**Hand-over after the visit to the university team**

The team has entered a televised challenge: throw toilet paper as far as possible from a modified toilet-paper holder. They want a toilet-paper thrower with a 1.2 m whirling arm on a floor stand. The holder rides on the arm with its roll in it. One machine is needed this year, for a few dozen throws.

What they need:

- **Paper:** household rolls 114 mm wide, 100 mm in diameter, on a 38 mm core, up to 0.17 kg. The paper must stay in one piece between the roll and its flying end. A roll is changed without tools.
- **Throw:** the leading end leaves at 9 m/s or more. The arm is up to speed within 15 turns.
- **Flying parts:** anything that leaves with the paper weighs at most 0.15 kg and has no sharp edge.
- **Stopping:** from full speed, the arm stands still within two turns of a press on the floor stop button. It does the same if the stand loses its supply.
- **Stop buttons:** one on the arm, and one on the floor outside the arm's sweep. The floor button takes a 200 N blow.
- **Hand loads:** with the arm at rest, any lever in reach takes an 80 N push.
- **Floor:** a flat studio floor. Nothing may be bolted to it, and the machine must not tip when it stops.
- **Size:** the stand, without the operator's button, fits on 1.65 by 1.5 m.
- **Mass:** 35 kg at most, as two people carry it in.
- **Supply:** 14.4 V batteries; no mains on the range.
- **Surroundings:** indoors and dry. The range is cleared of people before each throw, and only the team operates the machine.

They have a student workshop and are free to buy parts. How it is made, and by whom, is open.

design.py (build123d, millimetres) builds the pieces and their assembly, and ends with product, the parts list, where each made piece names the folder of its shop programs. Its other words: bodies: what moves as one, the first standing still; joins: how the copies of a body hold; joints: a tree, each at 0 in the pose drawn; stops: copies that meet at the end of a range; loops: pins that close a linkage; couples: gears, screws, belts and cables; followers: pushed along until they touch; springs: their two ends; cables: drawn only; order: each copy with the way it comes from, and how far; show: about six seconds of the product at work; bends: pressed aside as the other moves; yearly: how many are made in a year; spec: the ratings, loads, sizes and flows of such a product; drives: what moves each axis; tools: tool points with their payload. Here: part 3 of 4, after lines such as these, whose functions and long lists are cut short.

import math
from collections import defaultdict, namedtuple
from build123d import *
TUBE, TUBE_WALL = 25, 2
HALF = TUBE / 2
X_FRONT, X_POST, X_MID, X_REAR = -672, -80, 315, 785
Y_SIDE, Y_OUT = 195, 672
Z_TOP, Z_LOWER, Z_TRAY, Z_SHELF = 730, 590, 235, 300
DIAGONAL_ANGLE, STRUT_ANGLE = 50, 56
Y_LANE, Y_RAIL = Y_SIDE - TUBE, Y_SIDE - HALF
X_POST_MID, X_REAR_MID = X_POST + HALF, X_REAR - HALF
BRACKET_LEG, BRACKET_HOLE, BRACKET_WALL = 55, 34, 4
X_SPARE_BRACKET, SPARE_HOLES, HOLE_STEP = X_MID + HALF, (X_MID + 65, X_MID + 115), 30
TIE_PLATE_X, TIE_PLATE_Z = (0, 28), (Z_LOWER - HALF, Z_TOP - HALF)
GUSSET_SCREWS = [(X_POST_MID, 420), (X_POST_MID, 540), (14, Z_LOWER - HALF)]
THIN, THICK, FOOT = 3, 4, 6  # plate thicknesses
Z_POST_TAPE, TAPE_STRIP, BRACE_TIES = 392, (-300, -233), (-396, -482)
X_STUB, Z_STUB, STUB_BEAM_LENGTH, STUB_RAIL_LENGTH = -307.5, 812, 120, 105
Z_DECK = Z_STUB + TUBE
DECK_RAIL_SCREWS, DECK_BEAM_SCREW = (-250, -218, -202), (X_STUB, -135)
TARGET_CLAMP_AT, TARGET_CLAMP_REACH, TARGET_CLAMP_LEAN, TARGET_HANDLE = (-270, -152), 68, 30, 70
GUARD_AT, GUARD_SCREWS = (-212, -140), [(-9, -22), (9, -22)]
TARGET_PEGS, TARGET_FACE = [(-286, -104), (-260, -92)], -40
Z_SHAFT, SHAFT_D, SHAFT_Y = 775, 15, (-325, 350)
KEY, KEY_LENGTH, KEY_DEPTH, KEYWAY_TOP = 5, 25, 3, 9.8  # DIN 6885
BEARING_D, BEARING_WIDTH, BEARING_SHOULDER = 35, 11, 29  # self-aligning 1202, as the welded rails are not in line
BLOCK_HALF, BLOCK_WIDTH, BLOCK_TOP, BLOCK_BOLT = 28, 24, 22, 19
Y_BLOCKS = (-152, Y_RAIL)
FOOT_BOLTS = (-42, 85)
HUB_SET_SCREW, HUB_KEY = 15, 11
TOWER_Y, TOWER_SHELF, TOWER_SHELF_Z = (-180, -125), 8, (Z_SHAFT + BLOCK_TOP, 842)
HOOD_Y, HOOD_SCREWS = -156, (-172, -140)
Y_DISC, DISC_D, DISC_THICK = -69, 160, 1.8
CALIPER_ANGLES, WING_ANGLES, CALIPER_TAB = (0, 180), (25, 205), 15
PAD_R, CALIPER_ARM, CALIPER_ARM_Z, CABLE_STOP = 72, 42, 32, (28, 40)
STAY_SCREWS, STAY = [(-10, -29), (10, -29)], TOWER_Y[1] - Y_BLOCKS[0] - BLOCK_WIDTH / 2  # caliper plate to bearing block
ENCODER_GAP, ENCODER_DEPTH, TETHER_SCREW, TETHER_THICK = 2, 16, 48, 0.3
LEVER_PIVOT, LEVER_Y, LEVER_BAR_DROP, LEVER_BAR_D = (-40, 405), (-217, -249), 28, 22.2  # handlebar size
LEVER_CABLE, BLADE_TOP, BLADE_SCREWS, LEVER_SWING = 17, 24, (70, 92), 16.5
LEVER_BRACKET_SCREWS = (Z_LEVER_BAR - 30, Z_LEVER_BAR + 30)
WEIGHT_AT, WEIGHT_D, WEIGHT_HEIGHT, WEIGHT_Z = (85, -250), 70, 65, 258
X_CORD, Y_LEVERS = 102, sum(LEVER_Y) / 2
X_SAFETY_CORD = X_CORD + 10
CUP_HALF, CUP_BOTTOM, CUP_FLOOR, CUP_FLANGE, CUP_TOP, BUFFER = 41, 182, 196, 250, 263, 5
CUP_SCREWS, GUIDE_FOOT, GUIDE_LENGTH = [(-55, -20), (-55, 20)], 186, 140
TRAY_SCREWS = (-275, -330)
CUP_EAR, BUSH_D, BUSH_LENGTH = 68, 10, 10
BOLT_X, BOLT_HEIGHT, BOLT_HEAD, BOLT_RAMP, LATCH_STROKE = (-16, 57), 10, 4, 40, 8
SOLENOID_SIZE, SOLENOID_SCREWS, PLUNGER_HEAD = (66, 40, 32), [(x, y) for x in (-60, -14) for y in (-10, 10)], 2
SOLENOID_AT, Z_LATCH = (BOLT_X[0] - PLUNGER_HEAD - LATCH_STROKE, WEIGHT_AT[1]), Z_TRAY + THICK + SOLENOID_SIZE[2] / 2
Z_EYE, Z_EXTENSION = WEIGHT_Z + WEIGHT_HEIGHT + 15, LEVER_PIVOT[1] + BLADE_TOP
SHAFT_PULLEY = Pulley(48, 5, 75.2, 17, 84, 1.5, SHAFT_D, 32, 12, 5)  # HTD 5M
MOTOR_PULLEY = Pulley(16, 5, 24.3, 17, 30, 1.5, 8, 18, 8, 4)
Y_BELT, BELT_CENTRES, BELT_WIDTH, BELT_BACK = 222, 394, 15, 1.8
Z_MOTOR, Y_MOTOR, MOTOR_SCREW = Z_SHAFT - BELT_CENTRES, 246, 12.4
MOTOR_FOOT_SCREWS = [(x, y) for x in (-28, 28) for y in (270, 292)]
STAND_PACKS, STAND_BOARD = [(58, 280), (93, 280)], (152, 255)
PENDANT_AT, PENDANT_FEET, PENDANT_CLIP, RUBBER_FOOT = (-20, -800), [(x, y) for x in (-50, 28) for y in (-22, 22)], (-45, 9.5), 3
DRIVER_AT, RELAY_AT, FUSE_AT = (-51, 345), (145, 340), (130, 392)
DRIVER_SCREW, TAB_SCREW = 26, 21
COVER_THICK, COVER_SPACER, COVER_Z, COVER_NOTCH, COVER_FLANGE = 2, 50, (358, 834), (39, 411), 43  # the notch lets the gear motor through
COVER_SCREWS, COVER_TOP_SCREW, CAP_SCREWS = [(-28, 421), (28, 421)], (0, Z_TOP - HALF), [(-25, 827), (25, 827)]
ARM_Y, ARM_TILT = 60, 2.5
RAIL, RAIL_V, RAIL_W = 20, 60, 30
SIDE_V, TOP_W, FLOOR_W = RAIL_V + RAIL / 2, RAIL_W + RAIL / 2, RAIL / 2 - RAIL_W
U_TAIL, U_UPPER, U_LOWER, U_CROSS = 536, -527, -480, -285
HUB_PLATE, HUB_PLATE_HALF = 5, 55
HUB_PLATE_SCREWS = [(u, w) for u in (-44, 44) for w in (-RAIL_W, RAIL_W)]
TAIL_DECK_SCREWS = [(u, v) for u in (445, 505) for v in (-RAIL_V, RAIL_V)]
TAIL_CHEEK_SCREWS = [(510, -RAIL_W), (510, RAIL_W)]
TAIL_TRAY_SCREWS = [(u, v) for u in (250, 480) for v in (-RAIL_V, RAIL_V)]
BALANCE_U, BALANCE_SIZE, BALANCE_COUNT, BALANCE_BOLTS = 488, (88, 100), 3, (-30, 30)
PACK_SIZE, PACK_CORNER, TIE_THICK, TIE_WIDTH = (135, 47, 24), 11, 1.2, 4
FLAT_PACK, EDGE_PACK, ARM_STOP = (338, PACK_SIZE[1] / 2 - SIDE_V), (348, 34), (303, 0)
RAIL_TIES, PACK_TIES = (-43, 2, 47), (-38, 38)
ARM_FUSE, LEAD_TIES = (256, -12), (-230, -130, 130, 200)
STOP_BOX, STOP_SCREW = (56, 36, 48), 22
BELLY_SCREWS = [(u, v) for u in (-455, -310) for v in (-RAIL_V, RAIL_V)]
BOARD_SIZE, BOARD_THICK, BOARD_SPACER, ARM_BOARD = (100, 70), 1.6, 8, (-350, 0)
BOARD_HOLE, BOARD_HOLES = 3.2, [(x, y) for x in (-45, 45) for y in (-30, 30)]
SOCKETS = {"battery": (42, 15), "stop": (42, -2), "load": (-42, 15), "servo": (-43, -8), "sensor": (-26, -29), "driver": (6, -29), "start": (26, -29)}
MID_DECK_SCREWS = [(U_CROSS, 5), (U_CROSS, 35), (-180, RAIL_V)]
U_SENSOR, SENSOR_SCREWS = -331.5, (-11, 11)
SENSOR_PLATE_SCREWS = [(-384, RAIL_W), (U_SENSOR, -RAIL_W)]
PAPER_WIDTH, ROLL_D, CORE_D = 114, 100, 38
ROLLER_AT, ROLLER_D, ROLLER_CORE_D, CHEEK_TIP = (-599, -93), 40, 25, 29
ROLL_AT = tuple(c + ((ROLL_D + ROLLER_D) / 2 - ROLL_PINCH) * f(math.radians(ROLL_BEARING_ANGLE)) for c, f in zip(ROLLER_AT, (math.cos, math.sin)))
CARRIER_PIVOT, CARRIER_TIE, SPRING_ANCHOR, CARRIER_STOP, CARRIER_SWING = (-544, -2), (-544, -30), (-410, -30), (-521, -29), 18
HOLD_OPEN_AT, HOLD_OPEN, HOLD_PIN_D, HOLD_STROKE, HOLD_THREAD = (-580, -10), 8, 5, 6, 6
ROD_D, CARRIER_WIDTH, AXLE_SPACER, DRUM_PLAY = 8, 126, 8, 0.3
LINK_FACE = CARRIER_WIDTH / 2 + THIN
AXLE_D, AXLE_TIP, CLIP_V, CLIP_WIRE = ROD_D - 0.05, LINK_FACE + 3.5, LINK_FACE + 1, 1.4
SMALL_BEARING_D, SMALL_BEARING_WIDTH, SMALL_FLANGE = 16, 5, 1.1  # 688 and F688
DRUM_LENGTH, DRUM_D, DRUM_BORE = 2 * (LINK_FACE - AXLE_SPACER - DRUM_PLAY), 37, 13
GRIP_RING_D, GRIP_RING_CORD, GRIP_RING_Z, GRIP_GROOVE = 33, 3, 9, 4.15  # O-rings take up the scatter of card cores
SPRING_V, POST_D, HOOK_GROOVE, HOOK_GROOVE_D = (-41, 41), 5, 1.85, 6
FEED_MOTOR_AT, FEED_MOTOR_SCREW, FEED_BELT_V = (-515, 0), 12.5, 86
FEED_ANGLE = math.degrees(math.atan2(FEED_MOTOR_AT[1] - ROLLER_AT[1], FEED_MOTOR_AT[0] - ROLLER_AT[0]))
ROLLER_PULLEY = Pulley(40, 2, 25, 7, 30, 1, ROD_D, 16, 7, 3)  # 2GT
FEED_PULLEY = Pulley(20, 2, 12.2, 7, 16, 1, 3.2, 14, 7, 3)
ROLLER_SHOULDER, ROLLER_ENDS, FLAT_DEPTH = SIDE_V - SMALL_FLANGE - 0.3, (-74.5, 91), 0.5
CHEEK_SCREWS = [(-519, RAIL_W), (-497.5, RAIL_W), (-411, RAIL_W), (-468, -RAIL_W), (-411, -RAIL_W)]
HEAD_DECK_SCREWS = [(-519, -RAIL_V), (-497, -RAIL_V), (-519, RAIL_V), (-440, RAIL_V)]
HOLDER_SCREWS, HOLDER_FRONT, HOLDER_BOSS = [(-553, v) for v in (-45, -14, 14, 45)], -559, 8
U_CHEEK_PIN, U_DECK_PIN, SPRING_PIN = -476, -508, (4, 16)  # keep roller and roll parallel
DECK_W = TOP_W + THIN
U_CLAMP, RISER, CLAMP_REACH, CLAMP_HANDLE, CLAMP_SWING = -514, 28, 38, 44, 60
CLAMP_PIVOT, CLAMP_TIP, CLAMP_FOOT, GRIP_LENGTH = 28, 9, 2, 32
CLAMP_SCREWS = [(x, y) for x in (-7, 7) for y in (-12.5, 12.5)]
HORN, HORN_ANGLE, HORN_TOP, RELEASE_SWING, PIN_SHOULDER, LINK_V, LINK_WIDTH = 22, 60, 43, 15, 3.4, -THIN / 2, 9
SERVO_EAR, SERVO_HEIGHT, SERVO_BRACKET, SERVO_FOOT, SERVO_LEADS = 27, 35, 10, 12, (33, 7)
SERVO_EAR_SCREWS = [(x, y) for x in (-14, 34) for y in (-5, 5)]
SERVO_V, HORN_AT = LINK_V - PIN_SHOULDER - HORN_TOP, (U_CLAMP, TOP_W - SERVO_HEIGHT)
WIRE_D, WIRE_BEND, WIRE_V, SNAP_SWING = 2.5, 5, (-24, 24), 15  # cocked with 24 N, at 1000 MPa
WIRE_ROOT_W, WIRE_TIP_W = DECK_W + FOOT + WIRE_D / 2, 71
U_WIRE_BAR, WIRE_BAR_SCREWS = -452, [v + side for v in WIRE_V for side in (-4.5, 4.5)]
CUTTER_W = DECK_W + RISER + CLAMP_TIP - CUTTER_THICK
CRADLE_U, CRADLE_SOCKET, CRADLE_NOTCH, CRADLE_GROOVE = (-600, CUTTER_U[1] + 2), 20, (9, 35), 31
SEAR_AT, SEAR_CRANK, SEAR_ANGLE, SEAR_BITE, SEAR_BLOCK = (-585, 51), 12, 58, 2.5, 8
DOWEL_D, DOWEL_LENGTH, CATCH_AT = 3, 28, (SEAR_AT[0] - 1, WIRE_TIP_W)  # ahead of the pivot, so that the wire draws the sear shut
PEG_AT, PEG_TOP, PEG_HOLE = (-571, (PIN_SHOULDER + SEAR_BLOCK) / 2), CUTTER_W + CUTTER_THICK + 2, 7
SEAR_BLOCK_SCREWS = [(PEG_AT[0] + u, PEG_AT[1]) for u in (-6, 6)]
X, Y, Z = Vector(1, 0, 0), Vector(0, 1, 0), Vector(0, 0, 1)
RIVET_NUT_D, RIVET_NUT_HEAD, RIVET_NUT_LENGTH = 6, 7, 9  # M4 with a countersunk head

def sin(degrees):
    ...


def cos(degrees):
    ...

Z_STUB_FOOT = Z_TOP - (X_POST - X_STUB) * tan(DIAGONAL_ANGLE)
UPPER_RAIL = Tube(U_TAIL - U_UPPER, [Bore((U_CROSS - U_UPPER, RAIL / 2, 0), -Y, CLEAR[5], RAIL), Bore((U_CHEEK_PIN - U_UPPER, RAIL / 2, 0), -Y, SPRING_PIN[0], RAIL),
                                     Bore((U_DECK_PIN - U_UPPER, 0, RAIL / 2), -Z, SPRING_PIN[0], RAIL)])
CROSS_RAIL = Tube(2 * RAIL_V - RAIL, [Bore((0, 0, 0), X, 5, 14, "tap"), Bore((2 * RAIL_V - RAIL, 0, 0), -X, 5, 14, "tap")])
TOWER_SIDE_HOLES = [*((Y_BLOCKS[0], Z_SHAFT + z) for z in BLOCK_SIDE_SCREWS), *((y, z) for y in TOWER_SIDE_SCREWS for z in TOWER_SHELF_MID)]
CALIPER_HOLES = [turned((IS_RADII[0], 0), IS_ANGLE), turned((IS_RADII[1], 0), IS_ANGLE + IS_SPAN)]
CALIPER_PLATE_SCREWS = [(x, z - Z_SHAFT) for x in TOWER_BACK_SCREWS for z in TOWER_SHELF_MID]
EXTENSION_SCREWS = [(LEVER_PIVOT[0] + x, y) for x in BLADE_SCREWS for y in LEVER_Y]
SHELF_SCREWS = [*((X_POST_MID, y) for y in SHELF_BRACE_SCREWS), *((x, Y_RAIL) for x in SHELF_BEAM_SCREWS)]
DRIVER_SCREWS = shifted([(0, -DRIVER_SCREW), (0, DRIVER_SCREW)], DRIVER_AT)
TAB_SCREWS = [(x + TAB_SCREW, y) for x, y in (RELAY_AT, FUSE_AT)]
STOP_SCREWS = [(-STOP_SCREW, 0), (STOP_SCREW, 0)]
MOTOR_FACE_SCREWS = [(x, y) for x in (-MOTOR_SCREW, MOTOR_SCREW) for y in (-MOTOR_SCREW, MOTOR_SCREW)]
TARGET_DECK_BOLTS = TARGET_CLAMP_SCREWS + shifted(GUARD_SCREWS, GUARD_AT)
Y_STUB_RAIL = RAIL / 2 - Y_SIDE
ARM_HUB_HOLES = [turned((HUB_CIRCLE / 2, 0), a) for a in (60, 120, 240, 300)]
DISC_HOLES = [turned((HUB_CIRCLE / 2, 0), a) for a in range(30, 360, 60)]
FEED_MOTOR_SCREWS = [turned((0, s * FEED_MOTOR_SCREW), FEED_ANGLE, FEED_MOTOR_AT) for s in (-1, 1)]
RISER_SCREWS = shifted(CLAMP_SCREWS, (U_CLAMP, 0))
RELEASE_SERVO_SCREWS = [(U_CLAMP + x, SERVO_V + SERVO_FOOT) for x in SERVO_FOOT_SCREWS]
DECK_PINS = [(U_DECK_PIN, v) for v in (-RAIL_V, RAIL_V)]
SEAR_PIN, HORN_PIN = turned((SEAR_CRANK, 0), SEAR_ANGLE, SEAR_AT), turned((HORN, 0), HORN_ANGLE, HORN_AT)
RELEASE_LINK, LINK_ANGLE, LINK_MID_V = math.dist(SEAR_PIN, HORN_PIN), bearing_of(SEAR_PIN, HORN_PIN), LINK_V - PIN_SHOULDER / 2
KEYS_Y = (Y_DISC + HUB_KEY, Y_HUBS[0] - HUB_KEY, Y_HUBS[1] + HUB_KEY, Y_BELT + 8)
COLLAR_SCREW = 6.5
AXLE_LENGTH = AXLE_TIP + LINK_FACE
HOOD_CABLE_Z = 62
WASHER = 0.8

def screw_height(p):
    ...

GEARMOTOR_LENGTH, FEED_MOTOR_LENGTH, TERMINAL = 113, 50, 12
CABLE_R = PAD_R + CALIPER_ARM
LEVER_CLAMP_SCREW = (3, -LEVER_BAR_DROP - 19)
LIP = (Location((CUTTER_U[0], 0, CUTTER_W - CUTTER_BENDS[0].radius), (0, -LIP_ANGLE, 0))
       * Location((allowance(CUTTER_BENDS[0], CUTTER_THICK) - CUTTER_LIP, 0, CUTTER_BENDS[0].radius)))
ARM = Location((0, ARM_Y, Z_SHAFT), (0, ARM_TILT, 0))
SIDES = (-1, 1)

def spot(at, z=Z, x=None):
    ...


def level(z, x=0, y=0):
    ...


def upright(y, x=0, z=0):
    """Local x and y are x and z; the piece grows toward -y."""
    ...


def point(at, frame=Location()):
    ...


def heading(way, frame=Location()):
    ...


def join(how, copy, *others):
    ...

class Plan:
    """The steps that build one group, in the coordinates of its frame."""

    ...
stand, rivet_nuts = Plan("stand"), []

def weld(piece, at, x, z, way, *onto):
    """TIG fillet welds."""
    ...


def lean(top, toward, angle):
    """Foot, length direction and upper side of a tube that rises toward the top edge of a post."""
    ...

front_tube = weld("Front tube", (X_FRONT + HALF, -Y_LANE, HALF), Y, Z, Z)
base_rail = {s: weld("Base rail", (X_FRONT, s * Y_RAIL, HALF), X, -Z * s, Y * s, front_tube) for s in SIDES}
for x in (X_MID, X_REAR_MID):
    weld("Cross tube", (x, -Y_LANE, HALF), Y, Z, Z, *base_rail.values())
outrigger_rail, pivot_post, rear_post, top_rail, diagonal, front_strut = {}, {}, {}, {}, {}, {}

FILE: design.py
for s, side in zip(SIDES, ("Near", "Far")):
    tubes = [weld("Outrigger tube", (x, s * Y_SIDE, HALF), Y * s, Z * s, Z, base_rail[s]) for x in (X_POST_MID, X_REAR_MID)]
    if s < 0:
        tubes.append(weld("Middle tube", (X_MID, -Y_SIDE, HALF), -Y, Z, Z, base_rail[s]))
    outrigger_rail[s] = weld(f"{side} outrigger rail", (X_POST, s * (Y_OUT - HALF), HALF), X, Z, Y * s, *tubes)
    pivot_post[s] = weld("Brake post" if s < 0 else "Post", (X_POST_MID, s * Y_RAIL, TUBE), Z, -Y if s < 0 else -X, Z, base_rail[s])
    rear_post[s] = weld("Post", (X_REAR_MID, s * Y_RAIL, TUBE), Z, -X, Z, base_rail[s])
    top_rail[s] = weld(f"{side} top rail", (X_POST, s * Y_RAIL, Z_TOP - HALF), X, Z, Z, pivot_post[s], rear_post[s])
    foot, rise, upper = lean(Vector(X_POST, s * Y_RAIL, 0), X, DIAGONAL_ANGLE)
    diagonal[s] = weld("Diagonal", foot, rise, upper, upper, base_rail[s], top_rail[s]), spot(foot, rise, -Y)
    for x in (X_REAR_MID, X_POST_MID):
        foot, rise, upper = lean(Vector(x, s * Y_SIDE, 0), -Y * s, STRUT_ANGLE)
        front_strut[s] = weld("Strut", foot, rise, upper, upper, outrigger_rail[s], top_rail[s]), spot(foot, rise, X)
rear_tube = weld("Cross tube", (X_REAR_MID, -Y_LANE, Z_TOP - HALF), Y, Z, Z, *top_rail.values())
weld("Lower rail", (X_POST + TUBE, -Y_RAIL, Z_LOWER - HALF), X, Z, Y, pivot_post[-1], rear_post[-1])
weld("Tray brace", (X_POST_MID, -Y_SIDE, Z_TRAY - HALF), -Y, Z, X, pivot_post[-1], front_strut[-1][0])
weld("Shelf brace", (X_POST_MID, Y_SIDE, Z_SHELF - HALF), Y, Z, X, pivot_post[1], front_strut[1][0])
weld("Shelf beam", (X_POST + TUBE, Y_RAIL, Z_SHELF - HALF), X, Z, X, pivot_post[1])
stub_post = weld("Stub post", (X_STUB, -Y_RAIL, Z_STUB_FOOT), Z, X, Z, diagonal[-1][0])
weld("Stub beam", (X_STUB, -Y_SIDE, Z_STUB + HALF), Y, Z, Z, stub_post)
for nut, way in rivet_nuts:
    stand.step([nut], Vector(way), RIVET_NUT_LENGTH + 1)

for s in SIDES:
    for x, y, dx, dy in ((X_FRONT + TUBE, Y_LANE, 1, -s), (X_POST, Y_SIDE, -1, s), (X_REAR - TUBE, Y_SIDE, -1, s), (X_REAR - TUBE, Y_OUT - TUBE, -1, -s)):
        corner = spot((x, s * y, HALF), Z * dx * dy, X * dx)
        stand.put("Corner bracket", corner, Vector(dx, dy, 0), 30)
        stand.screw("Button screw M4x12", [(BRACKET_HOLE, BRACKET_WALL, 0)], Y, on=corner, sunk=BRACKET_HOLE)
        stand.screw("Button screw M4x12", [(BRACKET_WALL, BRACKET_HOLE, 0)], X, on=corner, sunk=BRACKET_HOLE)
corner = spot((X_SPARE_BRACKET, HALF - Y_OUT, TUBE), Y, -X)
stand.put("Corner bracket", corner)
stand.screw("Button screw M4x12", [(BRACKET_HOLE, BRACKET_WALL, 0)], Y, on=corner, sunk=BRACKET_HOLE)

for piece, place, way, screws, thickness in (
        ("Tie plate", upright(-Y_SIDE), -Y, [(x, z) for x in TIE_PLATE_X for z in TIE_PLATE_Z], THICK),
        ("Post gusset", upright(THIN - Y_LANE), Y, GUSSET_SCREWS, 0),
        ("Brake tray", level(Z_TRAY), Z, [(X_POST_MID, y) for y in TRAY_SCREWS], THICK)):
    stand.put(piece, place, way, 10)
    stand.screw_plate("Button screw M4x12", place, screws, thickness)
stand.put("Motor shelf", level(Z_SHELF), Z, 6)
stand.brought_by(X * 300, Y * 600)
stand.screw_plate("Button screw M4x12", level(Z_SHELF), SHELF_SCREWS, THICK)
stand.brought_by(X * 300, Y * 600)

# ---------------------------------------------------------------- the arm's beam and tail
arm = Plan("arm", "arm", ARM)
rails, slot_nuts = {}, defaultdict(list)
for name, piece, place in [*(((s, -1), "Under rail", level(-RAIL_W, U_LOWER, s * RAIL_V)) for s in SIDES),
                           *(((s, 1), "Upper rail", level(RAIL_W, U_UPPER, s * RAIL_V)) for s in SIDES),
                           ((0, 1), "Cross rail", spot((U_CROSS, RAIL / 2 - RAIL_V, RAIL_W), Z, Y))]:
    rails[name] = arm.part(f"rail {len(rails) + 1} with its nuts")
    rails[name].put(piece, place)
    rails[name].step(slot_nuts[name], X if name[0] else Y, UPPER_RAIL.length if name[0] else CROSS_RAIL.length)


def rail_screws(piece, faces, way, thickness):
    """Screws through a plate into slot nuts; faces are points on the rails."""
    for u, v, w in faces:
        rail = (int(math.copysign(1, v)) if abs(v) >= RAIL_V else 0, int(math.copysign(1, w)))
        slot_nuts[rail].append(arm.place("Slot nut", spot((u, v, w), way, X if rail[0] else Y)))
    arm.screw(piece, [Vector(p) + way * thickness for p in faces], way)


def on_side(s, thickness):
    return upright(-SIDE_V if s < 0 else SIDE_V + thickness)


def side_screws(piece, s, points, thickness):
    rail_screws(piece, [(u, s * SIDE_V, w) for u, w in points], Y * s, thickness)


def top_screws(piece, points):
    rail_screws(piece, [(u, v, TOP_W) for u, v in points], Z, THIN)


def stop_button(plan, name, place):
    group = plan.part(name)
    group.put("Stop box", place)
    group.put("Stop button", place * level(STOP_BOX[2]), Z, 35)
    group.put("Button nut", place * spot((0, 0, STOP_BOX[2] - 3), -Z, X), -Z, 50)
    plan.fit(group, Z, 20)
    plan.screw_plate("Tapping screw 2.9x13", place * level(-THICK), STOP_SCREWS, 0)


def pack_on_edge(plan, piece, place):
    pack = plan.put(piece, place * spot((0, 0, PACK_SIZE[1] / 2), -Y, X), Z, 20)
    for x in PACK_TIES:
        plan.wrap("Pack tie", place * spot((x, 0, 0), X, Y), "tied", pack)


def controller(plan, place):
    plan.step([plan.place("Board spacer", place * level(0, x, y)) for x, y in BOARD_HOLES], Z, 8)
    plan.put("Controller board", place * level(BOARD_SPACER), Z, 20)
    plan.screw_plate("Cap screw M3x6", place * level(BOARD_SPACER), BOARD_HOLES, BOARD_THICK)


TRAY_W = FLOOR_W + THICK
arm.put("Tail tray", level(FLOOR_W))
for s in SIDES:
    post = spot((SPRING_ANCHOR[0], s * (RAIL_V - RAIL / 2), SPRING_ANCHOR[1]), -Y * s, X)
    slot_nuts[s, -1].append(arm.place("Slot nut", post))
    rails[s, -1].put("Spring post", post, -Y * s, 8)
    arm.fit(rails[s, -1], -Z)
arm.step([arm.place("Washer", level(TRAY_W, u, v)) for u, v in TAIL_TRAY_SCREWS], Z, 10)
rail_screws("Button screw M4x10", [(u, v, FLOOR_W) for u, v in TAIL_TRAY_SCREWS], Z, THICK + WASHER)
for k in range(BALANCE_COUNT):
    arm.put("Balance plate", level(TRAY_W + k * FOOT, BALANCE_U))
arm.screw("Cap screw M6x30", [(BALANCE_U + u, 0, TRAY_W + BALANCE_COUNT * FOOT) for u in BALANCE_BOLTS], Z)
arm.screw("Lock nut M6", [(BALANCE_U + u, 0, FLOOR_W) for u in BALANCE_BOLTS], -Z)
flat_pack = arm.put("Arm pack", level(TRAY_W + PACK_SIZE[2] / 2, *FLAT_PACK))
for u in RAIL_TIES:
    arm.wrap("Rail tie", spot((FLAT_PACK[0] + u, 0, 0), X, Y), "tied", flat_pack)
pack_on_edge(arm, "Arm pack", level(TRAY_W, *EDGE_PACK))
stop_button(arm, "arm stop", level(TRAY_W, *ARM_STOP))
arm_fuse = level(TRAY_W, *ARM_FUSE) * Rotation(0, 0, -90)
arm.put("Arm fuse", arm_fuse)
arm.screw_plate("Cap screw M3x8", arm_fuse, [(TAB_SCREW, 0)], THICK)
for u in LEAD_TIES:
    arm.wrap("Lead tie", spot((u, RAIL_V, -RAIL_W), X, Y), "tied", "Under rail-2")


def on_shaft(y, s=1):
    """A place on the shaft with its x toward the keys."""
    return spot((0, y - ARM_Y, 0), Y * s, Z)


# The hubs are on the shaft before their plates are screwed to the rails, so that the shaft lines them up.
hub_place = {s: spot((0, s * (SIDE_V + HUB_PLATE), 0), Y * s, Z) for s in SIDES}
keyed_shaft = arm.part("keyed shaft")
shaft = keyed_shaft.put("Main shaft", on_shaft(SHAFT_Y[0]))
keyed_shaft.step([keyed_shaft.place("Key", on_shaft(y)) for y in KEYS_Y[1:3]], Z, 10)
for s in SIDES:
    group = arm.part(f"hub {s + 2}")
    group.put("Hub plate", on_side(s, HUB_PLATE))
    group.put("Arm hub", hub_place[s], Y * s)
    group.screw_plate("Button screw M5x12", hub_place[s] * level(-HUB_PLATE), ARM_HUB_HOLES, 0)
    keyed_shaft.fit(group, Y * s, 330)
arm.fit(keyed_shaft, Z, 90)
for s in SIDES:
    side_screws("Button screw M4x10", s, [p for p in HUB_PLATE_SCREWS if p[1] < 0], HUB_PLATE)
    arm.fit(rails[s, 1], Z)
    side_screws("Button screw M4x10", s, [p for p in HUB_PLATE_SCREWS if p[1] > 0], HUB_PLATE)
arm.fit(rails[0, 1], Z)
for s in SIDES:
    arm.screw("Button screw M5x30", [(U_CROSS, s * SIDE_V, RAIL_W)], Y * s)
    arm.put("Tail cheek", on_side(s, THIN), Y * s)
    side_screws("Cap screw M4x8", s, TAIL_CHEEK_SCREWS, THIN)
arm.put("Tail deck", level(TOP_W))
top_screws("Cap screw M4x8", TAIL_DECK_SCREWS)
arm.put("Mid deck", level(TOP_W))
top_screws("Button screw M4x8", MID_DECK_SCREWS)
group = arm.part("sensor")
group.put("Sensor plate", on_side(-1, THIN))
group.put("Index sensor", upright(-SIDE_V, U_SENSOR), Y)
group.screw_plate("Cap screw M3x8", on_side(-1, THIN), [(U_SENSOR, w) for w in SENSOR_SCREWS], THIN)
arm.fit(group, -Y)
side_screws("Cap screw M4x8", -1, SENSOR_PLATE_SCREWS, THIN)


# ---------------------------------------------------------------- the head
def spring_pin(plate, at, way):
    """Locates a plate on an upper rail before it is screwed."""
    join("press", arm.put("Spring pin", spot(at, way), way, SPRING_PIN[1] + 1), plate, "Upper rail-1" if at[1] < 0 else "Upper rail-2")


def toggle_clamp(plan, lever, place, lean, handle, reach, body):
    group = plan.part(body)
    moving = group.place(lever, place, body)
    group.step([group.place(lever.replace("lever", "clamp base"), place), moving])
    grip = place * Location((0, 0, CLAMP_PIVOT), (0, lean, 0)) * level(handle - GRIP_LENGTH)
    join("press", group.put("Clamp grip", grip, Vector(heading(Z, grip)), 35, body), moving)
    join("press", group.put("Clamp tip", place * level(CLAMP_TIP, -reach), -Z, 12, body), moving)
    return group


head = arm.part("head")
head_deck = head.put("Head deck", level(TOP_W))
group = head.part("sear block")
sear_block = group.put("Sear block", upright(PIN_SHOULDER / 2 + SEAR_BLOCK))
join("glue", group.put("Dowel", level(PEG_TOP - DOWEL_LENGTH, *PEG_AT)), sear_block)
head.fit(group, Z)
head.screw_plate("Button screw M4x10", level(TOP_W), SEAR_BLOCK_SCREWS, 0)
carrier = head.part("holder", "roll carrier")
carrier.put("Holder body", upright(0), body="arm")
carrier.put("Carrier rod", upright(CARRIER_WIDTH / 2, *CARRIER_PIVOT), Y, CARRIER_WIDTH)
links = {-1: carrier.put("Roll link", upright(-CARRIER_WIDTH / 2), -Y)}
carrier.put("Carrier rod", upright(CARRIER_WIDTH / 2, *CARRIER_TIE), Y)
links[1] = carrier.put("Roll link", upright(LINK_FACE), Y)
for s in SIDES:
    carrier.screw("Button screw M4x10", [(u, s * LINK_FACE, w) for u, w in (CARRIER_PIVOT, CARRIER_TIE)], Y * s)
    join("glue", carrier.put("Axle spacer", spot((ROLL_AT[0], s * LINK_FACE, ROLL_AT[1]), -Y * s), Y * s, 10), links[s])
head.fit(carrier, -Z)
head.screw_plate("Tapping screw 2.9x13", level(TOP_W), HOLDER_SCREWS, THIN)
head.put("Wire bar", level(DECK_W, U_WIRE_BAR))
snap = head.part("snap", "snap")
cradle = snap.put("Snap cradle", spot((CRADLE_U[0], 0, 0), X, Y))
catch_pin = snap.put("Dowel", upright(DOWEL_LENGTH / 2, *CATCH_AT), -Y, 50)
snap_wire = snap.put("Snap wire", level(0), X, 70, "arm")
join("glue", cradle, catch_pin, snap_wire)
cutter_plate = snap.put("Cutter plate", level(CUTTER_W), -X, 70, "cutter plate")
head.fit(snap, Z)
head.put("Wire bar", level(WIRE_ROOT_W + WIRE_D / 2, U_WIRE_BAR))
head.screw_plate("Cap screw M3x20", level(WIRE_ROOT_W + WIRE_D / 2, U_WIRE_BAR), [(0, v) for v in WIRE_BAR_SCREWS], FOOT)
head.put("Clamp riser", level(DECK_W, U_CLAMP))
release_clamp = level(DECK_W + RISER, U_CLAMP)
head.fit(toggle_clamp(head, "Release lever", release_clamp, 0, CLAMP_HANDLE, CLAMP_REACH, "release clamp"), Z)
head.screw_plate("Cap screw M4x40", release_clamp, CLAMP_SCREWS, CLAMP_FOOT)
head.screw_plate("Lock nut M4", level(TOP_W), RISER_SCREWS, 0)
servo, group = spot((HORN_AT[0], SERVO_V, HORN_AT[1]), Y, X), head.part("release servo")
group.put("Servo bracket", servo)
group.step([group.place("Servo case", servo), group.place("Servo horn", servo * Rotation(0, 0, -HORN_ANGLE), "release horn")], -Z, 35)
group.screw_plate("Tapping screw 2.9x9.5", servo, SERVO_EAR_SCREWS, SERVO_EAR + 2.5)
head.fit(group, -Z)
head.screw_plate("Tapping screw 2.9x13", level(TOP_W), RELEASE_SERVO_SCREWS, THIN)
head.put("Sear", upright(THIN / 2), -X, 35, "sear")
head.screw("Shoulder screw", [(SEAR_AT[0], -PIN_SHOULDER / 2, SEAR_AT[1])], -Y)
link = upright(LINK_MID_V + THIN / 2, *SEAR_PIN) * Rotation(0, 0, LINK_ANGLE) * Pos(RELEASE_LINK / 2, 0, 0)
head.put("Release link", link, Vector(heading(X, link)), 100, "release link")
head.screw("Shoulder screw", [(SEAR_PIN[0], LINK_V - PIN_SHOULDER, SEAR_PIN[1])], -Y, "sear")
head.screw("Shoulder screw", [(HORN_PIN[0], LINK_V, HORN_PIN[1])], Y, "release horn")
arm.fit(head, -X, 170)
for u, v in DECK_PINS:
    spring_pin(head_deck, (u, v, DECK_W), Z)
top_screws("Cap screw M4x8", HEAD_DECK_SCREWS)

feed_motor = spot((FEED_MOTOR_AT[0], SIDE_V, FEED_MOTOR_AT[1]), Y, Vector(cos(FEED_ANGLE), 0, sin(FEED_ANGLE)))
roller_axis = spot((ROLLER_AT[0], 0, ROLLER_AT[1]), Y, -Z)
hold_open = spot((HOLD_OPEN_AT[0], SIDE_V + THIN, HOLD_OPEN_AT[1]), Y, X)
roller = arm.part("roller", "feed roller")
roller_core = roller.put("Roller core", roller_axis)
join("glue", roller.put("Roller sleeve", roller_axis, Y, 150), roller_core)

for s, side in zip(SIDES, ("Near", "Far")):
    group = arm.part(f"{side} cheek".lower())
    cheek = group.put(f"{side} cheek", on_side(s, THIN))
    inner, outer = group.bearing("Flanged", spot((ROLLER_AT[0], s * (SIDE_V - SMALL_FLANGE), ROLLER_AT[1]), Y * s), "feed roller", "arm", -Y * s)
    join("press", outer, cheek)
    join("press", inner, roller_core)  # a light push fit
    group.put("Spring post", spot((CARRIER_STOP[0], s * SIDE_V, CARRIER_STOP[1]), -Y * s, X), -Y * s, 8)
    if s > 0:
        group.step([group.place("Hold-open body", hold_open), group.place("Hold-open pin", hold_open, "hold-open pin")], Y, 10)
        group.step([group.place("Feed motor body", feed_motor), group.place("Feed motor rotor", feed_motor, "feed motor")], -Y, 25)
        group.screw("Cap screw M3x8", [(u, SIDE_V + THIN, w) for u, w in FEED_MOTOR_SCREWS], Y)
        arm.fit(roller, Y, 20)
    else:
        join("snap", group.put("Blanking plug", upright(-SIDE_V - THIN, *FEED_MOTOR_AT), -Y, 10), cheek)
    arm.fit(group, Y * s, 70)
    spring_pin(cheek, (U_CHEEK_PIN, s * (SIDE_V + THIN), RAIL_W), Y * s)
    side_screws("Cap screw M4x8", s, CHEEK_SCREWS, THIN)
for v in SPRING_V:
    arm.put("Roll spring", spot((CARRIER_TIE[0] + ROD_D / 2, v, CARRIER_TIE[1]), X), -Z)
arm.pulley("Roller pulley", ROLLER_PULLEY, roller_axis * spot((0, 0, FEED_BELT_V), -Z, X), ROD_D / 2 - FLAT_DEPTH, Y, "feed roller")
arm.pulley("Feed pulley", FEED_PULLEY, feed_motor * spot((0, 0, FEED_BELT_V - SIDE_V), -Z, X), FEED_PULLEY.bore / 2 - FLAT_DEPTH, Y, "feed motor")
arm.wrap("Feed belt", upright(FEED_BELT_V, *ROLLER_AT) * Rotation(0, 0, FEED_ANGLE), "wound")
belly = arm.part("belly")
belly.put("Belly plate", level(-TOP_W - THIN))
arm_board = level(-TOP_W, *ARM_BOARD)
controller(belly, arm_board)
arm.fit(belly, -Z)
rail_screws("Button screw M4x8", [(u, v, -TOP_W) for u, v in BELLY_SCREWS], -Z, THIN)

# ---------------------------------------------------------------- what else the shaft carries
arm.put("Key", on_shaft(KEYS_Y[0]), Z, 10)
KEY_TOP = SHAFT_D / 2 - KEY_DEPTH + KEY
group = arm.part("disc")
group.put("Disc hub", on_shaft(Y_DISC))
group.put("Brake disc", on_shaft(Y_DISC - DISC_THICK), -Y)
group.screw_plate("Button screw M5x8", on_shaft(Y_DISC - DISC_THICK), DISC_HOLES, 0)
arm.fit(group, -Y, 290)
for place in (*hub_place.values(), on_shaft(Y_DISC)):
    arm.screw("Set screw M5x6", [(KEY_TOP + 6, 0, HUB_SET_SCREW)], X, on=place)

caliper_plate = upright(TOWER_Y[1] + FOOT, 0, Z_SHAFT)
Y_ENCODER = TOWER_Y[1] + FOOT + ENCODER_GAP
encoder, encoder_hub = spot((0, Y_ENCODER, Z_SHAFT), Y, X), on_shaft(Y_ENCODER)
for s, y in zip(SIDES, Y_BLOCKS):
    place = spot((0, y - s * BLOCK_WIDTH / 2, Z_SHAFT), Y * s, -X * s)
    group = Plan(f"bearing {s + 2}")
    bearing_block = group.put("Bearing block", place)
    inner, outer = group.bearing("Main", place * level(BLOCK_WIDTH - BEARING_WIDTH), "arm", "frame", Y * s)
    join("press", outer, bearing_block)
    join("press", inner, shaft)  # a light push fit on the ground shaft, located by the collar
    if s < 0:
        group.step([group.place("Stay sleeve", caliper_plate * level(FOOT, *at)) for at in STAY_SCREWS], Y, 10)
        group.put("Caliper plate", caliper_plate, Y)
        group.screw_plate("Button screw M5x30", caliper_plate, STAY_SCREWS, 0)
        group.step([group.place("Encoder body", encoder), group.place("Encoder tether", encoder), group.place("Encoder hub", ARM * encoder_hub, "arm")], Y, 20)
        group.screw_plate("Cap screw M3x6", encoder * level(-ENCODER_GAP), [(0, TETHER_SCREW)], TETHER_THICK)
    arm.fit(group, Y * s, 240)
    collar = on_shaft(y + s * BLOCK_WIDTH / 2, s)
    arm.put("Shaft collar", collar, Y * s, 180)
    arm.screw("Set screw M5x6", [(SHAFT_D / 2 + 6, 0, COLLAR_SCREW)], X, on=collar)
arm.screw("Set screw M3x4", [(SHAFT_D / 2 + 4, 0, ENCODER_DEPTH + 4)], X, on=encoder_hub)
calipers = [upright(Y_DISC, 0, Z_SHAFT) * Rotation(0, 0, a) for a in CALIPER_ANGLES]
for place, side in zip((ARM.inverse() * place for place in calipers), ("Rear", "Front")):
    arm.step([arm.place("Caliper body", place, "frame"), arm.place("Caliper arm", place, f"{side.lower()} caliper")], Vector(heading(X, place)), 60)
    arm.put(f"{side} caliper spacer", place * level(CALIPER_TAB), Vector(heading(Y, place)), 90, "frame")
    arm.screw_plate("Cap screw M6x50", place, CALIPER_HOLES, Y_DISC - TOWER_Y[1], "frame")
arm.put("Key", on_shaft(KEYS_Y[3]), Z, 10)
arm.put("Shaft pulley", on_shaft(Y_BELT), Y, 150)
arm.screw("Set screw M5x6", [(KEY_TOP + 6, 0, screw_height(SHAFT_PULLEY))], X, on=on_shaft(Y_BELT))

# ---------------------------------------------------------------- the arm goes onto the stand; the brake tower
stand.put("Tower foot", level(Z_TOP))
stand.screw("Cap screw M4x16", [(x, -Y_RAIL, Z_TOP + FOOT) for x in FOOT_BOLTS], Z)
stand.put("Bearing shim", level(Z_TOP, 0, Y_RAIL))
stand.fit(arm, Z, 250)
stand.screw("Cap screw M6x20", [(x, y, z) for x in (-BLOCK_BOLT, BLOCK_BOLT) for y, z in zip(Y_BLOCKS, (Z_TOP, Z_TOP - TUBE_WALL))], -Z)
stand.brought_by(-Z * 30, X * 200, Z * -40, Y * 900)
stand.put("Tower shelf", level(TOWER_SHELF_Z[0]))
hood = stand.part("hood")
hood.put("Tower shelf", level(TOWER_SHELF_Z[1]))
hood.put("Cable hood", level(TOWER_SHELF_Z[1] + TOWER_SHELF, 0, HOOD_Y))
hood.screw_plate("Tapping screw 2.9x16", level(TOWER_SHELF_Z[1]), [(0, y) for y in HOOD_SCREWS], 0)
stand.fit(hood, -Y)
stand.screw_plate("Button screw M4x12", caliper_plate, CALIPER_PLATE_SCREWS, 0)
for s in SIDES:
    stand.put("Tower side", spot((s * (BLOCK_HALF + THIN / 2) - THIN / 2, 0, 0), X, Y), Z, 130)
    stand.screw("Button screw M4x10", [(s * (BLOCK_HALF + THIN), y, z) for y, z in TOWER_SIDE_HOLES], X * s)

# ---------------------------------------------------------------- main drive and electrics on the shelf
SHELF_TOP = Z_SHELF + THICK
gearmotor = upright(Y_MOTOR, 0, Z_MOTOR)
stand.put("Motor bracket", spot((0, Y_MOTOR - THICK, SHELF_TOP), Z, -Y))
stand.screw_plate("Button screw M4x8", level(SHELF_TOP), MOTOR_FOOT_SCREWS, THICK)
stand.step([stand.place("Gearmotor body", gearmotor), stand.place("Gearmotor shaft", gearmotor, "main motor")], Y, 36)
stand.screw_plate("Button screw M4x10", gearmotor, MOTOR_FACE_SCREWS, THICK)
stand.pulley("Motor pulley", MOTOR_PULLEY, gearmotor * spot((0, 0, Y_MOTOR - Y_BELT), -Z, X), MOTOR_PULLEY.bore / 2 - FLAT_DEPTH, -Y, "main motor")
stand.wrap("Main belt", upright(Y_BELT, 0, Z_SHAFT) * Rotation(0, 0, -90), "wound")
stand_board = level(SHELF_TOP, *STAND_BOARD) * Rotation(0, 0, 90)
controller(stand, stand_board)
for at in STAND_PACKS:
    pack_on_edge(stand, "Stand pack", level(SHELF_TOP, *at) * Rotation(0, 0, 90))
for piece, at in (("Motor driver", DRIVER_AT), ("Relay", RELAY_AT), ("Fuse holder", FUSE_AT)):
    stand.put(piece, level(SHELF_TOP, *at))
stand.screw_plate("Cap screw M3x8", level(SHELF_TOP), TAB_SCREWS, THICK)
stand.screw_plate("Cap screw M3x8", level(SHELF_TOP), DRIVER_SCREWS, THICK)
stand.brought_by(Z * 35, X * 25, Z * 60, Y * 600)
pendant, group = level(RUBBER_FOOT + THICK, *PENDANT_AT) * Rotation(0, 0, -90), stand.part("pendant")
pendant_plate = group.put("Pendant plate", pendant * level(-THICK))
stop_button(group, "stand stop", pendant)
join("glue", group.put("Cable clip", pendant * level(0, *PENDANT_CLIP), Z, 10), pendant_plate)
for at in PENDANT_FEET:
    join("glue", group.put("Rubber foot", pendant * level(-THICK, *at), -Z, 10), pendant_plate)
stand.fit(group, Z)

# ---------------------------------------------------------------- brake weight, latch and levers
weight = stand.part("weight")
cup = weight.put("Weight cup", level(0, *WEIGHT_AT))
join("glue", weight.put("Buffer", level(CUP_FLOOR, *WEIGHT_AT), Z, 70), cup)
weight.put("Guide rod", level(GUIDE_FOOT, *WEIGHT_AT), Z, 80)
weight.screw("Button screw M4x10", [(*WEIGHT_AT, CUP_BOTTOM)], -Z)
LATCH_SEATS = [(x, WEIGHT_AT[1], Z_LATCH) for x in (BOLT_X[0] + BOLT_HEAD, WEIGHT_AT[0] - CUP_EAR)]
weight.put("Latch spring", spot(LATCH_SEATS[0], X), -X)
weight.put("Latch bolt", upright(WEIGHT_AT[1] + THIN / 2), -X, 80, "latch bolt")
group = weight.part("bushed weight", "brake weight")
slug = group.put("Brake weight", level(WEIGHT_Z, *WEIGHT_AT))
for z, way in ((WEIGHT_Z, -Z), (WEIGHT_Z + WEIGHT_HEIGHT - BUSH_LENGTH, Z)):
    join("press", group.put("Weight bush", level(z, *WEIGHT_AT), way, BUSH_LENGTH + 1), slug)
group.put("Eye bolt", level(WEIGHT_Z + WEIGHT_HEIGHT, X_CORD, Y_LEVERS), Z, 10)
weight.fit(group, Z, 80)
weight.put("Stop washer", level(GUIDE_FOOT + GUIDE_LENGTH, *WEIGHT_AT))
weight.screw("Button screw M4x10", [(*WEIGHT_AT, GUIDE_FOOT + GUIDE_LENGTH + 1)], Z)
stand.fit(weight, Z, 70)
stand.screw_plate("Cap screw M4x16", level(0, *WEIGHT_AT), CUP_SCREWS, CUP_FLANGE)
solenoid = level(Z_LATCH, *SOLENOID_AT)
stand.step([stand.place("Solenoid body", solenoid), stand.place("Solenoid plunger", solenoid, "latch plunger")], Z, 45)
stand.screw_plate("Button screw M4x8", level(Z_TRAY, *SOLENOID_AT), SOLENOID_SCREWS, 0)
lever_bracket = stand.put("Lever bracket", spot((X_POST, 0, 0), X, Y), -Y)
stand.screw("Button screw M4x16", [(X_POST_MID, -Y_SIDE - 6, z) for z in LEVER_BRACKET_SCREWS], -Y)
levers = [upright(y, *LEVER_PIVOT) for y in LEVER_Y]
for place in levers:
    lever_body = stand.place("Lever body", place)
    stand.step([lever_body, stand.place("Lever blade", place, "brake levers")], X, 30)
    stand.screw_plate("Cap screw M4x12", place, [LEVER_CLAMP_SCREW], 7)
    join("clamp", lever_body, lever_bracket)
stand.put("Lever extension", level(Z_EXTENSION), Z, 20, "brake levers")
stand.screw_plate("Cap screw M3x8", level(Z_EXTENSION), EXTENSION_SCREWS, THIN, "brake levers")
stand.put("Brake spring", level(Z_EYE, X_CORD, Y_LEVERS), X)

# ---------------------------------------------------------------- cover of the main belt
belt_cover = upright(Y_MOTOR + COVER_THICK)
stand.put("Cover spacer", spot((COVER_TOP_SCREW[0], Y_SIDE, COVER_TOP_SCREW[1]), Y), Y, 60)
stand.put("Stop washer", spot((COVER_TOP_SCREW[0], Y_SIDE + COVER_SPACER, COVER_TOP_SCREW[1]), Y), Y, 10)
group = stand.part("covered belt")
group.put("Belt cover", belt_cover)
group.put("Cover cap", upright(Y_MOTOR), -Y, 60)
group.screw_plate("Tapping screw 2.9x13", belt_cover, CAP_SCREWS, 0)
stand.fit(group, Y, 160)
stand.screw_plate("Button screw M4x8", belt_cover, [COVER_TOP_SCREW], 0)
stand.screw_plate("Button screw M4x12", belt_cover, COVER_SCREWS, 0)
stand.screw("Lock nut M4", [(x, Y_MOTOR - THICK, z) for x, z in COVER_SCREWS], -Y)
stand.brought_by(Y * -110, X * 900)

# ---------------------------------------------------------------- index target and straps
group = stand.part("stub rail with its nuts")
group.put("Stub rail", level(Z_DECK - RAIL / 2, X_STUB + HALF, Y_STUB_RAIL))
group.step([group.place("Slot nut", level(Z_DECK, x, Y_STUB_RAIL)) for x in DECK_RAIL_SCREWS], X, 80)
stand.fit(group, Z)
stand.screw("Cap screw M5x16", [(X_STUB + HALF - TUBE_WALL, Y_STUB_RAIL, Z_DECK - RAIL / 2)], -X)
stand.brought_by(X * -40)
target_deck = stand.put("Target deck", level(Z_DECK))
stand.screw_plate("Cap screw M4x8", level(Z_DECK), [(x, Y_STUB_RAIL) for x in DECK_RAIL_SCREWS], THIN)
stand.screw_plate("Cap screw M4x12", level(Z_DECK), [DECK_BEAM_SCREW], THIN)
join("rests", stand.put("Index target", upright(TARGET_FACE)), target_deck)
target_clamp = level(Z_DECK + THIN, *TARGET_CLAMP_AT) * Rotation(0, 0, -90)
stand.fit(toggle_clamp(stand, "Target lever", target_clamp, TARGET_CLAMP_LEAN, TARGET_HANDLE, TARGET_CLAMP_REACH, "target clamp"), Z)
stand.screw_plate("Button screw M4x12", target_clamp, CLAMP_SCREWS, CLAMP_FOOT)
stand.put("Clamp guard", level(Z_DECK + THIN, *GUARD_AT) * Rotation(0, 0, 90))
stand.screw_plate("Cap screw M4x12", level(Z_DECK + THIN, *GUARD_AT), GUARD_SCREWS, THIN)
stand.screw_plate("Lock nut M4", level(Z_DECK), TARGET_DECK_BOLTS, 0)
start_socket = spot((X_POST - 7, -520, 240), Vector(0, 1, 1), X)
join("glue", stand.put("Start socket", start_socket * level(-26), -X), front_strut[-1][0])
for place, way, tube in [*((spot((X_MID, y, TUBE), Z, Y), Z, "Cross tube-1") for y in (-110, 110)), *((level(TUBE, x, -Y_RAIL), Z, base_rail[-1]) for x in (60, 220)),
                         *((spot((X_POST + TUBE, -Y_RAIL, z), X, Z), X, pivot_post[-1]) for z in (310, 480)),
                         *((spot((X_POST + TUBE, y, HALF), X, Y), X, "Outrigger tube-1") for y in (-260, -580))]:
    join("glue", stand.put("Cable clip", place, way, 10), tube)
cable_strap = diagonal[-1][1] * level(742) * Rotation(0, 0, 180)
stand.wrap("Cable strap", cable_strap, "wound", diagonal[-1][0])
stand.wrap("Wide strap", diagonal[1][1] * level(720), "wound", diagonal[1][0])
stand.wrap("Wide strap", level(520, X_POST_MID, Y_RAIL), "wound", pivot_post[1])
stand.wrap("Narrow strap", front_strut[-1][1] * level(662), "wound", front_strut[-1][0])
for x, s in ((266, -1), (278, -1), (705, 1)):
    stand.wrap("Tube tie", spot((x, s * Y_RAIL, Z_TOP - HALF), X, Y), "tied", top_rail[s])
for y in (20, -10, -73):
    join("glue", stand.wrap("Tape wrap", upright(y, X_REAR_MID, Z_TOP - HALF), "wound"), rear_tube)
join("glue", stand.wrap("Tape wrap", level(Z_POST_TAPE, X_POST_MID, Y_RAIL), "wound"), pivot_post[1])
join("glue", stand.put("Tape strip", level(TUBE, X_POST_MID), Z, 10), "Outrigger tube-1")
for y in BRACE_TIES:
    stand.wrap("Brace tie", upright(y, X_POST_MID, Z_TRAY - HALF), "tied", "Tray brace-1")

# ---------------------------------------------------------------- the paper is loaded, as before every throw
roll = Plan("roll", "roll", ARM)
drum = roll.put("Roll drum", upright(DRUM_LENGTH / 2, *ROLL_AT))
grip_rings = [roll.put("Grip ring", upright(s * (DRUM_LENGTH / 2 - GRIP_RING_Z), *ROLL_AT), Y * s, 20) for s in SIDES]
for s in SIDES:
    inner, outer = roll.bearing("Small", spot((ROLL_AT[0], s * DRUM_LENGTH / 2, ROLL_AT[1]), -Y * s), "roll carrier", "roll", Y * s)
    join("press", outer, drum)
join("press", roll.put("Paper roll", upright(PAPER_WIDTH / 2, *ROLL_AT), Y, 120), *grip_rings)
axle = roll.part("axle", "roll carrier")
roll_axle = axle.put("Roll axle", upright(AXLE_TIP, *ROLL_AT))
axle.put("Stop washer", upright(-LINK_FACE, *ROLL_AT), -Y, 10)
axle.screw("Button screw M4x10", [(ROLL_AT[0], -LINK_FACE - 1, ROLL_AT[1])], -Y)
loading = Plan("loading", "cutter plate", ARM)
loading.fit(roll, -X, 120)
loading.fit(axle, -Y, AXLE_LENGTH + 5)
join("clamp", loading.put("Axle clip", upright(CLIP_V, *ROLL_AT), -X, 20, "roll carrier"), roll_axle)
lip_tape = loading.wrap("Lip tape", LIP, "wound")
join("glue", lip_tape, cutter_plate)
join("glue", loading.wrap("Paper end", level(0), "threaded"), lip_tape)
join("clamp", loading.put("Paper clip", LIP, Vector(heading(-X, LIP)), 30), lip_tape)
stand.steps += loading.steps


# ================================================================ cables
# No cable crosses the swing joint
# On each board everything, the 5 V converter too, lies behind the stop button, and a hardware timer switches off the load
# and the servo's 5 V one second after its last pulse.
# Arm, 14.4 V 10 A from two packs in series, with a 15 A fuse between them and 10 A on the board:
#   feed motor, 3 A and 9 A at its start: the board's MOSFET; a red and a black lead
#   5 V 2 A from the board's converter: release servo, 1.8 A at stall, three leads; index sensor, 20 mA, three cores
#   the timer is pulsed by the index sensor: feed and release have power only while the arm whirls, so the stand's button
#   cuts them too, without the radio; the sockets for driver and start switch stay free here
# Stand, 14.4 V 25 A from two packs in series:
#   gear motor, 9 A and 25 A at the driver's limit: packs, 30 A fuse, 40 A relay, 30 A driver; leads of 2.5 mm2
#   relay coil, 0.2 A, and latch solenoid, 1.7 A, both on the board's MOSFET; stop button: two leads to its pendant
#   the coil's plus goes through the hold-to-run start switch and back to the start socket, then by a lead of its own to the relay
#   5 V 2 A from the board's converter: encoder, 40 mA; driver inputs; the servo's socket stays free here
#   the timer is pulsed by the Nano: the button, a blown fuse, a flat pack or a hung program cuts the motor and drops the weight
# The buffer ends the weight's fall and so limits the pull; the weight then hangs just above it, on the brake spring, and
# stops the arm in half a turn. Both brake cables run in PTFE-lined spiral housings.
# A slack cord beside the spring, 112 long from the eye bolt to the lever extension, takes over if the spring breaks
RED, BLACK_LEAD, PALE, ORANGE = "red rubber", "black rubber", "#e8cfc4 rubber", "#b4622a rubber"
LANE, THIN_LEAD = 4, 1.6


def on(body, *points, frame=Location()):
    return [(body, Vector(point(p, frame))) for p in points]


def on_arm(*points):
    return on("arm", *points, frame=ARM)


def fixed(*points):
    return on("frame", *points)


def socket(name, body, board, pole=0):
    """From a socket on a controller board straight up out of its plug."""
    x, y = SOCKETS[name]
    y += pole * (2.5 if name == "servo" else 2)
    return on(body, (x, y, BOARD_THICK), (x, y, 16), frame=board * level(BOARD_SPACER))


def cable(d, finish, *runs):
    way = [p for run in runs for p in run]
    ahead = [(b[1] - a[1]).normalized() for a, b in zip(way, way[1:])]
    directions = [ahead[0], *(a + b for a, b in zip(ahead, ahead[1:])), ahead[-1]]
    return {"d": d, "finish": finish, "through": [[body, point(at), heading(direction)] for (body, at), direction in zip(way, directions)]}


def leads(d, finishes, apart, board_socket, name, *runs):
    """Two or three leads side by side, one from each pole of a socket."""
    poles = SIDES if len(finishes) == 2 else (-1, 0, 1)
    return [cable(d, finish, board_socket(name, pole), [(body, at + Vector(apart) * pole) for run in runs for body, at in run]) for pole, finish in zip(poles, finishes)]


def arm_socket(name, pole=0):
    return socket(name, "arm", ARM * arm_board, pole)


def stand_socket(name, pole=0):
    return socket(name, "frame", stand_board, pole)


def along_the_arm(w):
    """Tied to the inner face of the far under rail."""
    return on_arm(*((u, RAIL_V - RAIL / 2 - 3, w) for u in sorted((-262, 0, 188, *LEAD_TIES))))


def over_the_floor(k):
    """Four ways side by side: from the shelf down to the floor frame, under the arm's sweep and along the near rail."""
    x, y, z = X_MID + LANE * k, LANE * k, TUBE + 3
    return fixed((215, 215 + y, 318), (240, 195 + y, 200), (265, Y_RAIL + y, 60), (x - 12, Y_LANE - 5 + y, z + 3), (x, 130, z), (x, 0, z), (x, -130, z),
                 *((along, -Y_RAIL - y, z) for along in (x - 40, 220, 140, 60, 10)))


def up_the_post(k):
    y = LANE * k
    return over_the_floor(k) + fixed((-26 + y, -Y_RAIL - y, 45), (-38 + y, -Y_RAIL - y, 90), (-38 + y, -Y_RAIL - y, 130))


def abreast(way, s):
    """One of two thin leads that share a way."""
    return [(body, at + Vector(s, -s, 0) * THIN_LEAD / 2) for body, at in way]


def bowden(caliper, body, lever, *way):
    ends = (CABLE_R, CABLE_STOP[0], CALIPER_ARM_Z), (CABLE_R, CABLE_STOP[1] + 8, CALIPER_ARM_Z)
    return cable(5, BLACK_LEAD, on(body, (CABLE_R, 5, CALIPER_ARM_Z), frame=caliper), on("frame", *ends, frame=caliper), *way,
                 on("frame", (-92, LEVER_CABLE, 0), (-20, LEVER_CABLE, 0), frame=lever), on("brake levers", (-6, LEVER_CABLE, 0), frame=lever))


def through_the_strap(x):
    return on("frame", (x, HALF + 3.5, 30), (x, HALF + 3.5, -26), frame=cable_strap)


U_FLAT, U_EDGE = (pack[0] - PACK_SIZE[0] / 2 for pack in (FLAT_PACK, EDGE_PACK))
Y_PACKS = [STAND_PACKS[0][1] + s * PACK_SIZE[0] / 2 for s in SIDES]
X_MINUS, X_PLUS = (x for x, _ in STAND_PACKS)
X_DRIVER, Z_HOOD = DRIVER_AT[0] + 21, TOWER_SHELF_Z[1] + TOWER_SHELF + HOOD_CABLE_Z
CABLES = [
    cable(3, "#7c1616 rubber", on_arm((U_FLAT, -40, -2), (262, -38, 0), (ARM_FUSE[0], ARM_FUSE[1] - 14, 6))),
    cable(3, "#7c1616 rubber", on_arm((ARM_FUSE[0], ARM_FUSE[1] + 14, 10), (260, 26, 16), (U_EDGE, 34, 20))),
    cable(3, PALE, arm_socket("battery", 1), on_arm((-292, 34, -14)), along_the_arm(-23), on_arm((228, 43, -12), (255, 36, 2), (U_EDGE, 34, 6))),
    cable(3, BLACK_LEAD, arm_socket("battery", -1), on_arm((-290, 30, -18)), along_the_arm(-27.5), on_arm((218, 30, -22), (224, -30, -10), (244, -54, -4), (U_FLAT, -56, -4))),
    *leads(2, (PALE, PALE), (0, -1.3, 1), arm_socket, "stop", on_arm((-290, 16, -16), (-280, 38, -29)), along_the_arm(-34), on_arm((222, 40, -28), (230, 24, -12), (244, 12, -11), (262, 9.5, -12.5), (288, 9.5, -12.5), (300, 4, -8), (ARM_STOP[0], 0, TRAY_W + STOP_BOX[2] - 30))),
    *(cable(2.5, colour, arm_socket("load", s), on_arm((-430, 10, 4 * s), (-478, 5, 7 * s)), on("arm", (0, s * TERMINAL, -FEED_MOTOR_LENGTH - 15), (0, s * TERMINAL, -FEED_MOTOR_LENGTH - 6), frame=ARM * feed_motor))
      for s, colour in zip(SIDES, (BLACK_LEAD, RED))),
    *leads(1.4, (BLACK_LEAD, RED, ORANGE), (0, 2.5, 0), arm_socket, "servo", on_arm((-420, -28, 0), *((U_CLAMP + SERVO_LEADS[0] + u, SERVO_V + SERVO_LEADS[1], HORN_AT[1]) for u in (20, 0)))),
    cable(2.5, BLACK_LEAD, arm_socket("sensor"), on_arm((-356, -34, -2), (-338, -44, -4), (U_SENSOR, 11 - SIDE_V, -4))),
    cable(4, BLACK_LEAD, fixed((X_MINUS, Y_PACKS[0], 332), (X_MINUS + 5, 196, 332), (X_PLUS - 5, 196, 332), (X_PLUS, Y_PACKS[0], 332))),
    cable(4, RED, fixed((X_PLUS, Y_PACKS[1], 330), (X_PLUS + 2, 372, 330), (103, 389, 329), (FUSE_AT[0] - 14, FUSE_AT[1], 328))),
    cable(4, RED, fixed((FUSE_AT[0] + 6, FUSE_AT[1] - 7, 324), (RELAY_AT[0] - 4, RELAY_AT[1] + 14, 322))),
    cable(4, RED, fixed((RELAY_AT[0] - 14, 348, 313), (112, 366, 312), (60, 378, 311), (0, 374, 311), (-22, 361, 313), (X_DRIVER, 360, 314))),
    cable(4, BLACK_LEAD, fixed((X_MINUS, Y_PACKS[1], 322), (50, 364, 321), (20, 362, 318), (-14, 352, 314), (X_DRIVER, 352, 314))),
    *(cable(4, colour, fixed((X_DRIVER, 336 - 4 * s, 314), (-16, 338 - 6 * s, 322), (s * TERMINAL, 372, 340), (s * TERMINAL, 388, 368), (s * TERMINAL, Y_MOTOR + GEARMOTOR_LENGTH + 7, Z_MOTOR)))
      for s, colour in zip(SIDES, (BLACK_LEAD, RED))),
    cable(2.5, RED, stand_socket("battery", 1), fixed((126, 330, 352), (130, 372, 352), (FUSE_AT[0] + 6, FUSE_AT[1], SHELF_TOP + 32))),
    cable(2.5, BLACK_LEAD, stand_socket("battery", -1), fixed((122, 330, 358), (80, 366, 356), (X_MINUS, Y_PACKS[1], 341))),
    *(cable(THIN_LEAD, BLACK_LEAD, stand_socket("stop", s), abreast(fixed((182, 280, 345)) + over_the_floor(1.5) + fixed((-30, -200, 27), (-48, -222, 17)), s),
            fixed(*((X_POST + TUBE + 3.3, y, HALF + s * THIN_LEAD / 2) for y in (-260, -420, -580))), abreast(fixed((-48, -630, 25), (-42, -660, 29), (-28, -700, 18)), -s),
            on("frame", *((x, PENDANT_CLIP[1] - s * THIN_LEAD / 2, 3.3) for x in (-62, PENDANT_CLIP[0], -15)), (-4, 4 - 2 * s, 8), (0, -2 * s, STOP_BOX[2] - 30), frame=pendant)) for s in SIDES),
    *leads(2, (BLACK_LEAD, RED), (-2, 0, 0), stand_socket, "load", fixed((142, 250, 352), (146, 325, 346), (*RELAY_AT, SHELF_TOP + 26))),
    cable(THIN_LEAD, RED, stand_socket("start", 2), fixed((165, 318, 344), (RELAY_AT[0] + 10, RELAY_AT[1] - 9, SHELF_TOP + 26))),
    cable(2.5, ORANGE, stand_socket("driver"), fixed((150, 290, 368), (60, 322, 366), (34, 322, 346), (-10, 320, 334), (X_DRIVER - 5, 328, 334), (X_DRIVER - 5, 332, SHELF_TOP + 16))),
    cable(3, BLACK_LEAD, stand_socket("sensor"), up_the_post(-1.5), fixed((-49, -Y_RAIL + 3, 190), *((X_POST + TUBE + 3.3, -Y_RAIL, z) for z in (250, 310, 400, 480)), (-49, -186, 520), (-40, -208, 560), (-38, -208, 610), (-30, -160, 660), (-14, -109, 692), (-14, -109, Z_SHAFT - 17))),
    *(cable(THIN_LEAD, colour, fixed((RELAY_AT[0] + 8, RELAY_AT[1] - 2 * s, SHELF_TOP + 26)), abreast(fixed((160, 332, 352), (196, 270, 350)) + up_the_post(-0.5) + fixed((-40, -186, 225), (-43, -196, 252)), s),
            fixed(*((SOLENOID_AT[0] - 20 + 2 * s, SOLENOID_AT[1] + SOLENOID_SIZE[1] / 2 + y, Z_LATCH + 3) for y in (14, -3)))) for s, colour in zip(SIDES, (BLACK_LEAD, "#7c1616 rubber"))),
    cable(2.5, "#7c1616 rubber", stand_socket("start"), up_the_post(0.5), fixed((-44, -222, 168), (-80, -300, 198), *((X_POST - 1.3, y, Z_TRAY - 5) for y in (-370, *BRACE_TIES)), (X_POST - 5, -499, 243)),
          on("frame", (0, 0, 12), (0, 0, 0), frame=start_socket)),
    cable(1.5, "steel", on("brake weight", *((X_CORD + x, Y_LEVERS, Z_EYE + z) for x, z in ((7.6, -6), (21, 2)))),
          on("brake levers", *((X_SAFETY_CORD + x, Y_LEVERS, Z_EXTENSION + z) for x, z in ((20, -61), (16, -27), (2, -9), (0, 0), (0, THIN))))),
